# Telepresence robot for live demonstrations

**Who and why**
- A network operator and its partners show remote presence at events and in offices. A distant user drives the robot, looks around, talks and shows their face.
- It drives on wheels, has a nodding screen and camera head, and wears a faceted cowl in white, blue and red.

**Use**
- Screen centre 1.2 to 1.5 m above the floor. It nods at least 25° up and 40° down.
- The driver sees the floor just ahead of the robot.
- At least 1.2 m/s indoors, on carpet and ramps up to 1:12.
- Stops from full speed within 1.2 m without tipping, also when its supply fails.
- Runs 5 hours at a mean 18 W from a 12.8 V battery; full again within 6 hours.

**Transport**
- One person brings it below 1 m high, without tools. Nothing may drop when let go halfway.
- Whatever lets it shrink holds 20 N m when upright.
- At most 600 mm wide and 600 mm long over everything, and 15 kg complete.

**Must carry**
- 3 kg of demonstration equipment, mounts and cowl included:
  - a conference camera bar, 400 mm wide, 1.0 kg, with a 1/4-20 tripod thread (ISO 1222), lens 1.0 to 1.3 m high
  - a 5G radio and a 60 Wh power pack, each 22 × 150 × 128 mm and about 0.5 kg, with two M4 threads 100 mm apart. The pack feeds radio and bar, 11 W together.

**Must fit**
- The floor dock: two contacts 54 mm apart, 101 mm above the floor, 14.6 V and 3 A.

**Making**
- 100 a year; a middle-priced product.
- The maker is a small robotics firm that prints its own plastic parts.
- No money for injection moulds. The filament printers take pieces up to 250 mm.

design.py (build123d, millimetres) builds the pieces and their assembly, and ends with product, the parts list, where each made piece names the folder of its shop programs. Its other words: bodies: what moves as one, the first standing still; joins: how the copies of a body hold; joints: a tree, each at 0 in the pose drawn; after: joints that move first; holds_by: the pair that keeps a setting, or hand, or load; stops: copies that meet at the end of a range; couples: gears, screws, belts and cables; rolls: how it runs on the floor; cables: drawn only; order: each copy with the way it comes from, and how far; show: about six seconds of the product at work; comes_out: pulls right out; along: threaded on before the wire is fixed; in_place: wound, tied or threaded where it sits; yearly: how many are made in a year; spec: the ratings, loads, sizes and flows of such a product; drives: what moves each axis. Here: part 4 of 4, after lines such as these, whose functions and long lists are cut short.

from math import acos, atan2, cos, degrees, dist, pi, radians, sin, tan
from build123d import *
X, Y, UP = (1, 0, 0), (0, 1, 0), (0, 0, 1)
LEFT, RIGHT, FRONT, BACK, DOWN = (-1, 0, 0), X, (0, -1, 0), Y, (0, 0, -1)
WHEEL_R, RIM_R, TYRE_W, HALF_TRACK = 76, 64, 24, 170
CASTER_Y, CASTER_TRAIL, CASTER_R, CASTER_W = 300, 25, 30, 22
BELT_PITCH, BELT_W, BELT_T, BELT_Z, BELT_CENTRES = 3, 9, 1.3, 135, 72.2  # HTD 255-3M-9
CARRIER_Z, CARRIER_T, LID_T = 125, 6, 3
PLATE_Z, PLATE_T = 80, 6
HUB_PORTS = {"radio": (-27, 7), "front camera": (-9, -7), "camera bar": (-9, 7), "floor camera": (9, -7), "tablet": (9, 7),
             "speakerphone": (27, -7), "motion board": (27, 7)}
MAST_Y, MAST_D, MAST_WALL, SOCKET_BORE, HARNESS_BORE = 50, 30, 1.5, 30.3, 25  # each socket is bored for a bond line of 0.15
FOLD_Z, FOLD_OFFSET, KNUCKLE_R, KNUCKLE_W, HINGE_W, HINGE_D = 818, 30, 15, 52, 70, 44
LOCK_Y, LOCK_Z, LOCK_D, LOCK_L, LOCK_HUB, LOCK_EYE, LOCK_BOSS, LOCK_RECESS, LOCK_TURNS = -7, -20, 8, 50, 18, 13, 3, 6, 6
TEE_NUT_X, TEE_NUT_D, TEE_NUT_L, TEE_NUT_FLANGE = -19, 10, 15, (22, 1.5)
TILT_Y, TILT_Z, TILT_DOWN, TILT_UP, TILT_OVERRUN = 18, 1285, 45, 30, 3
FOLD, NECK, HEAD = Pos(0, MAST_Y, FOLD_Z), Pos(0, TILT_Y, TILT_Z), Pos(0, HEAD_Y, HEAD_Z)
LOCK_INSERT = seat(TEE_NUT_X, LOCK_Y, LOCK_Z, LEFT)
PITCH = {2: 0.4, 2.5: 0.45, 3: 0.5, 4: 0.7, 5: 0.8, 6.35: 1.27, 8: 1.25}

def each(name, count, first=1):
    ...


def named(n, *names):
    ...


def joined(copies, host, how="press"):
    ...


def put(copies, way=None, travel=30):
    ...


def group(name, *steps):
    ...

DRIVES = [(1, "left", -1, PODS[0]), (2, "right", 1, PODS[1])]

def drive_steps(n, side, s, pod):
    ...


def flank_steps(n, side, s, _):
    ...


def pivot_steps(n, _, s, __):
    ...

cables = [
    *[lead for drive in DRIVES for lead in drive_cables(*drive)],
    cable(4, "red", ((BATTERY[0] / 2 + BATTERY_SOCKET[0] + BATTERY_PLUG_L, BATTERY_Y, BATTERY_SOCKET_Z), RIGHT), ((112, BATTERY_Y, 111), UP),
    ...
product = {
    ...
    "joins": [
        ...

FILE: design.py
        *joined(["Bar lens-1", *each("Bar grille", 2)], "Camera bar-1", "glue"),  # they come fixed in the bought bar
        ["Fold buffer-1", "Lower hinge-1", "glue"], ["Harness tie-1", "Mast socket-1", "tie"], ["Harness tie-2", "Yoke-1", "tie"],
        ["Harness tie-3", "Neck-1", "tie"],
        *joined(each("Tablet pad", 2), "Tablet carrier-1", "glue"),
        ["Idler bearing outer-1", "Neck-1", "press"],
        ["Idler bearing inner-1", "Idler pin-1", "press"],  # an m6 pin, 0.004 to 0.02 tight, for which the bearing has C3 play; drawn at nominal size
        ["Stop peg-1", "Yoke-1", "press"],
        *joined(each("Head insert", 4), "Yoke-1"), *joined(each("Head insert", 2, 5), "Pod back-1"),
        *joined(each("Panel nut", 6), "Cowl deck-1"), *joined(each("Ridge stud", 4), "Cowl ridge-1"),
    ],
    "joints": [
        *[{"name": f"{side} wheel", "type": "hinge", "on": "base", "moves": f"{side} wheel", "at": (s * CARRIER_Z, 0, WHEEL_R), "axis": X} for _, side, s, _ in DRIVES],
        *[{"name": f"{side} rotor", "type": "hinge", "on": "base", "moves": f"{side} rotor", "at": tuple((pod * Pos(BELT_CENTRES, 0, CARRIER_Z)).position), "axis": X}
          for _, side, _, pod in DRIVES],
        {"name": "caster swivel", "type": "hinge", "on": "base", "moves": "caster fork", "at": (0, CASTER_Y, PLATE_Z - 8), "axis": UP},
        {"name": "caster wheel", "type": "hinge", "on": "caster fork", "moves": "caster wheel", "at": (0, CASTER_Y + CASTER_TRAIL, CASTER_R), "axis": X},
        {"name": "fold lock", "type": "screw", "on": "base", "moves": "lock", "at": tuple((FOLD * LOCK_INSERT * Pos(0, 0, -TEE_NUT_L)).position), "axis": X, "pitch": PITCH[LOCK_D],
         "range": [0, 360 * LOCK_L / PITCH[LOCK_D]], "comes_out": True},
        {"name": "mast fold", "type": "hinge", "on": "base", "moves": "upper mast", "at": (0, MAST_Y + FOLD_OFFSET, FOLD_Z), "axis": LEFT, "range": [0, 180],
         "after": {"fold lock": 360 * LOCK_TURNS}, "holds_by": ["Friction washer-2", "Pressure plate-1"]},  # at every angle; the knob locks it upright as well
        {"name": "head tilt", "type": "hinge", "on": "upper mast", "moves": "head", "at": (0, TILT_Y, TILT_Z), "axis": X, "range": [-TILT_UP, TILT_DOWN]},
    ],
    "stops": [{"joint": "mast fold", "at": 0, "between": ["Upper hinge-1", "Lower hinge-1"]},
              {"joint": "mast fold", "at": 180, "between": ["Upper hinge-1", "Fold buffer-1"]}],
    "couples": [{"follows": f"{side} rotor", "drive": f"{side} wheel", "between": named(n, "Motor pulley", "Wheel pulley"), "belt": f"Belt-{n}"} for n, side, *_ in DRIVES],
    "drives": [  # the belts lose 3%; from the phase currents and the tilt sensor the controller holds starting and braking to 1 m/s2, half of what would tip the robot
        *[{"joint": f"{side} wheel", "by": named(n, "Motor stator", "Motor rotor"), "rated": 0.7, "peak": 1.9, "speed": 1010} for n, side, *_ in DRIVES],
        {"joint": "head tilt", "by": ["Servo case-1", "Servo horn-1"], "rated": 1.2, "peak": 4.1, "speed": 60},
    ],
    "rolls": {"along": FRONT, "wheels": [["left wheel", "Tyre-1"], ["right wheel", "Tyre-2"], ["caster wheel", "Caster wheel-1"]]},
    # Rails: battery 12.8 V, 10.9 A at all peaks together, 15 A fuse, doubled 10 A plug pins, main switch on the nose, which cuts all drives; 5 V 3 A from
    #   the power board's converter; 3.3 V 0.3 A on the motion board; 12 V 2 A from the power pack for radio and camera bar.
    # Dock, 14.6 V 3 A through the two contacts: to the battery by a 4 A fuse and a diode, and to the power pack's charger by a 2 A fuse and a diode.
    #   The third core of that lead carries the switched rail to the pack's remote-on input, so the main switch turns radio and bar off too.
    # Wheel motors, 3.6 A peak: a driver board each, three phase wires through the housing's port. They brake through the bridges.
    #   Without power or enable, a normally closed relay on each driver joins the phases through 2.7 ohm each: from full speed the robot slows at
    #   1.8 m/s2 at most, short of the 2.2 that tips it, and stops in 0.8 m.
    # Wheel encoders: SPI on the motion board, two grey three-core leads beside the motor's. Grey jumpers carry PWM, enable and two phase currents, 0.2 V/A.
    # Tilt servo, 2.3 A peak: the power board's outlet behind a 2.5 A fuse, with the motion board's servo bus, three wires up the mast.
    # Floor light: its MOSFET on the motion board, white twin lead. The thick red leads are twin supply leads.
    # The tablet is the computer, and the hub's host port charges it. Camera bar, radio, pod and floor cameras, speakerphone and motion board: a black USB lead each.
    # Leads are drawn without their plugs at the maker's boards and the bought units, and without their braided sleeve
    "cables": cables,
    "order": [
        put("Front frame-1"), put(each("Socket sleeve", 4, 5), DOWN), put(each("Spine insert", 4), UP), put(each("Contact insert", 2), DOWN),
        put(each("Housing insert", 4), LEFT), put(each("Housing insert", 4, 5), RIGHT),
        put(each("Charging contact", 2), DOWN, 40), put(each("Contact screw", 2), DOWN), put("Floor light-1", DOWN),
        put("Main switch-1", FRONT), put(each("Switch screw", 2), BACK),
        put("Stiffener plate-1", BACK, 110), put("Grommet-1", UP, 80),
        group("socket", put("Mast socket-1"), put(each("Socket sleeve", 4), DOWN)),
        put("@socket", UP, 90), put(each("Socket washer", 4), UP, 110), put(each("Socket bolt", 4), UP, 110),
        put(each("Socket washer", 4, 5), DOWN), put(each("Socket nut", 4), DOWN),
        put(named(1, "Caster stem", "Caster fork", "Caster wheel"), DOWN), put("Caster nut-1", UP),
        *[step for drive in DRIVES for step in drive_steps(*drive)],
        group("shelf", put("Board shelf-1"), put(each("Standoff", 20), DOWN, 40), put(each("Battery pad", 2, 3), DOWN, 40)),
        put("@shelf", UP, 90), put(each("Shelf screw", 4), UP, 40),
        put(each("Driver board", 2) + named(1, "Motion board", "Power board", "USB hub"), UP), put(each("Board screw", 20), UP),
        put("Mast insert-1", RIGHT), put("Lower tube-1", UP, 420), put("Mast screw-1", RIGHT), put("Mast collar-1", UP, 100),
        group("lower hinge", put("Lower hinge-1"), put(named(1, "Lock insert", "Anchor pin", "Fold seat"), LEFT),
              put(named(2, "Mast insert", "Anchor pin", "Fold seat"), RIGHT), put(each("Cradle insert", 4), FRONT), put("Fold buffer-1", BACK)),
        put("@lower hinge", UP, 80), put("Mast screw-2", RIGHT),
        group("upper hinge", put("Upper hinge-1"), put("Fold bush-1", LEFT), put(["Fold bush-2", "Mast insert-3"], RIGHT),
              put(["Friction washer-1", "Friction washer-4"], RIGHT, 15), put(["Friction washer-2", "Friction washer-3"], LEFT, 15)),  # centred by a mandrel in the bushes
        put("@upper hinge", UP, 50), *[step for drive in DRIVES for step in pivot_steps(*drive)], put("Lock knob-1", RIGHT, 60),
        put("Upper tube-1", UP, 70), put("Mast screw-3", RIGHT), put(each("Mast collar", 2, 2), UP, 440),
        put("Speaker cradle-1", FRONT), put(each("Cradle screw", 4), FRONT, 45), put("Speakerphone-1", FRONT, 40),
        # The idler pin is pressed in flush, with the inner ring on a flat anvil; a sleeve over the pin then presses the outer ring into the neck
        group("idler", put(named(1, "Idler bearing inner", "Idler bearing outer")), put("Idler pin-1", LEFT)),
        group("neck", put("Neck-1"), put("@idler", LEFT), put("Mast insert-4", RIGHT)),
        put("@neck", UP, 100), put("Mast screw-4", RIGHT),
        # The leads are drawn up the mast now; the servo's comes out by the neck's window and is plugged outside
        group("servo", put(named(1, "Servo case", "Servo horn")), put("Servo plug-1", BACK)),
        put("@servo", RIGHT, 45), put(each("Servo screw", 4), LEFT), put("Servo cover-1", RIGHT), put(each("Servo cover screw", 2), RIGHT),
        group("yoke", put("Yoke-1"), put(each("Head insert", 4), FRONT)),
        put("@yoke", FRONT, 50), put(each("Horn screw", 8), RIGHT), put("Stop peg-1", LEFT), put("Pin keeper-1", LEFT), put("Keeper screw-1", LEFT),
        put("Tablet carrier-1", FRONT), put(each("Head screw", 4), FRONT),
        group("pod back", put("Pod back-1"), put(each("Head insert", 2, 5), FRONT)),
        put("@pod back", BACK), put(each("Head screw", 2, 5), FRONT), put(each("Tablet pad", 2), FRONT), put(named(1, "Tablet", "Tablet display"), UP, 200),
        group("pod front", put("Pod front-1"), put("Front camera-1", BACK), put(each("Front camera screw", 2), BACK)),
        put("@pod front", FRONT), put(each("Pod screw", 2), BACK), put("Tablet plug-1", RIGHT),
        put("Bar arm-1", FRONT), put("Clamp cap-1", BACK), put("Key screw-1", BACK), put(each("Clamp screw", 2), BACK),
        group("post", put("Bar post-1"), put(each("Post dowel", 2), DOWN), put(each("Post dowel", 2, 3), UP)),
        group("bar shelf", put("Bar shelf-1"), put("Floor camera-1", DOWN), put(each("Floor camera screw", 2), UP)),
        put("@post", UP), put("@bar shelf", UP),
        put(named(1, "Camera bar", "Bar lens") + each("Bar grille", 2), FRONT, 80), put("Tripod washer-1", DOWN), put("Tripod screw-1", DOWN, 70),
        put(each("USB plug", len(HUB_PORTS)), UP),
        {"put": each("Harness tie", 3), "in_place": "tied"},  # each lead is drawn with its plug through the clear bores, by way of the fold's open channel
        group("cover", put("Base cover-1"), put(each("Cover insert", 4), DOWN), put(each("Deck insert", 4), UP)),
        put("@cover", UP, 140), put(each("Cover screw", 4), DOWN),
        {"put": ["Spine cover-1"], "path": [(0, 0, 20), (0, -120, 0)]}, {"put": ["Spine hatch-1"], "path": [(0, 0, 20), (0, 320, 0)]}, put(each("Spine screw", 4), UP),
        group("cowl", put("Cowl ridge-1"), *[step for drive in DRIVES for step in flank_steps(*drive)]),
        group("deck", put("Cowl deck-1"), put(each("Panel nut", 3), RIGHT), put(each("Panel nut", 3, 4), LEFT),
              put("@cowl", UP, 60), put(each("Bracket nut", 4), DOWN), put(named(1, "Radio", "Antenna"), UP, 40),
              put(named(1, "Power pack", "Power plug"), UP, 40), put(each("Unit screw", 4), DOWN),
              put("Side panel-1", LEFT), put(each("Panel screw", 3), LEFT), put("Side panel-2", RIGHT), put(each("Panel screw", 3, 4), RIGHT)),
        {"put": ["@deck"], "path": [(0, 0, 16), (0, -300, 0)]}, put(each("Deck screw", 4), UP),  # the leads of radio and power pack are plugged afterwards
        group("battery", put("Battery tray-1"), put(each("Battery pad", 2), UP, 50), put("Battery-1", UP, 50), put("Battery plug-1", RIGHT)),
        put("@battery", DOWN, 80), put(each("Tray sleeve", 4), DOWN, 50), put(each("Tray screw", 4), DOWN, 50),
    ],
    "show": [
        {"move": {"roll": 450}, "seconds": 1.5}, {"move": {"head tilt": 40}, "seconds": 0.8}, {"move": {"head tilt": -25}, "seconds": 1.2},
        {"move": {"head tilt": 0, "roll": 0}, "seconds": 1.5}, {"move": {"fold lock": 360 * LOCK_TURNS}, "seconds": 0.4},
        {"move": {"mast fold": 180}, "seconds": 1.2}, {"move": {"mast fold": 0}, "seconds": 1.2}, {"move": {"fold lock": 0}, "seconds": 0.4},
    ],
    "spec": {"grams": 12000, "size": [None, None, 1446], "volts": 12.8, "watts": 18, "run_hours": 5,  # 9 kg robot and an estimated 3 kg of added equipment
             "loads": [{"joint": "mast fold", "newton_metres": 20}]},
}
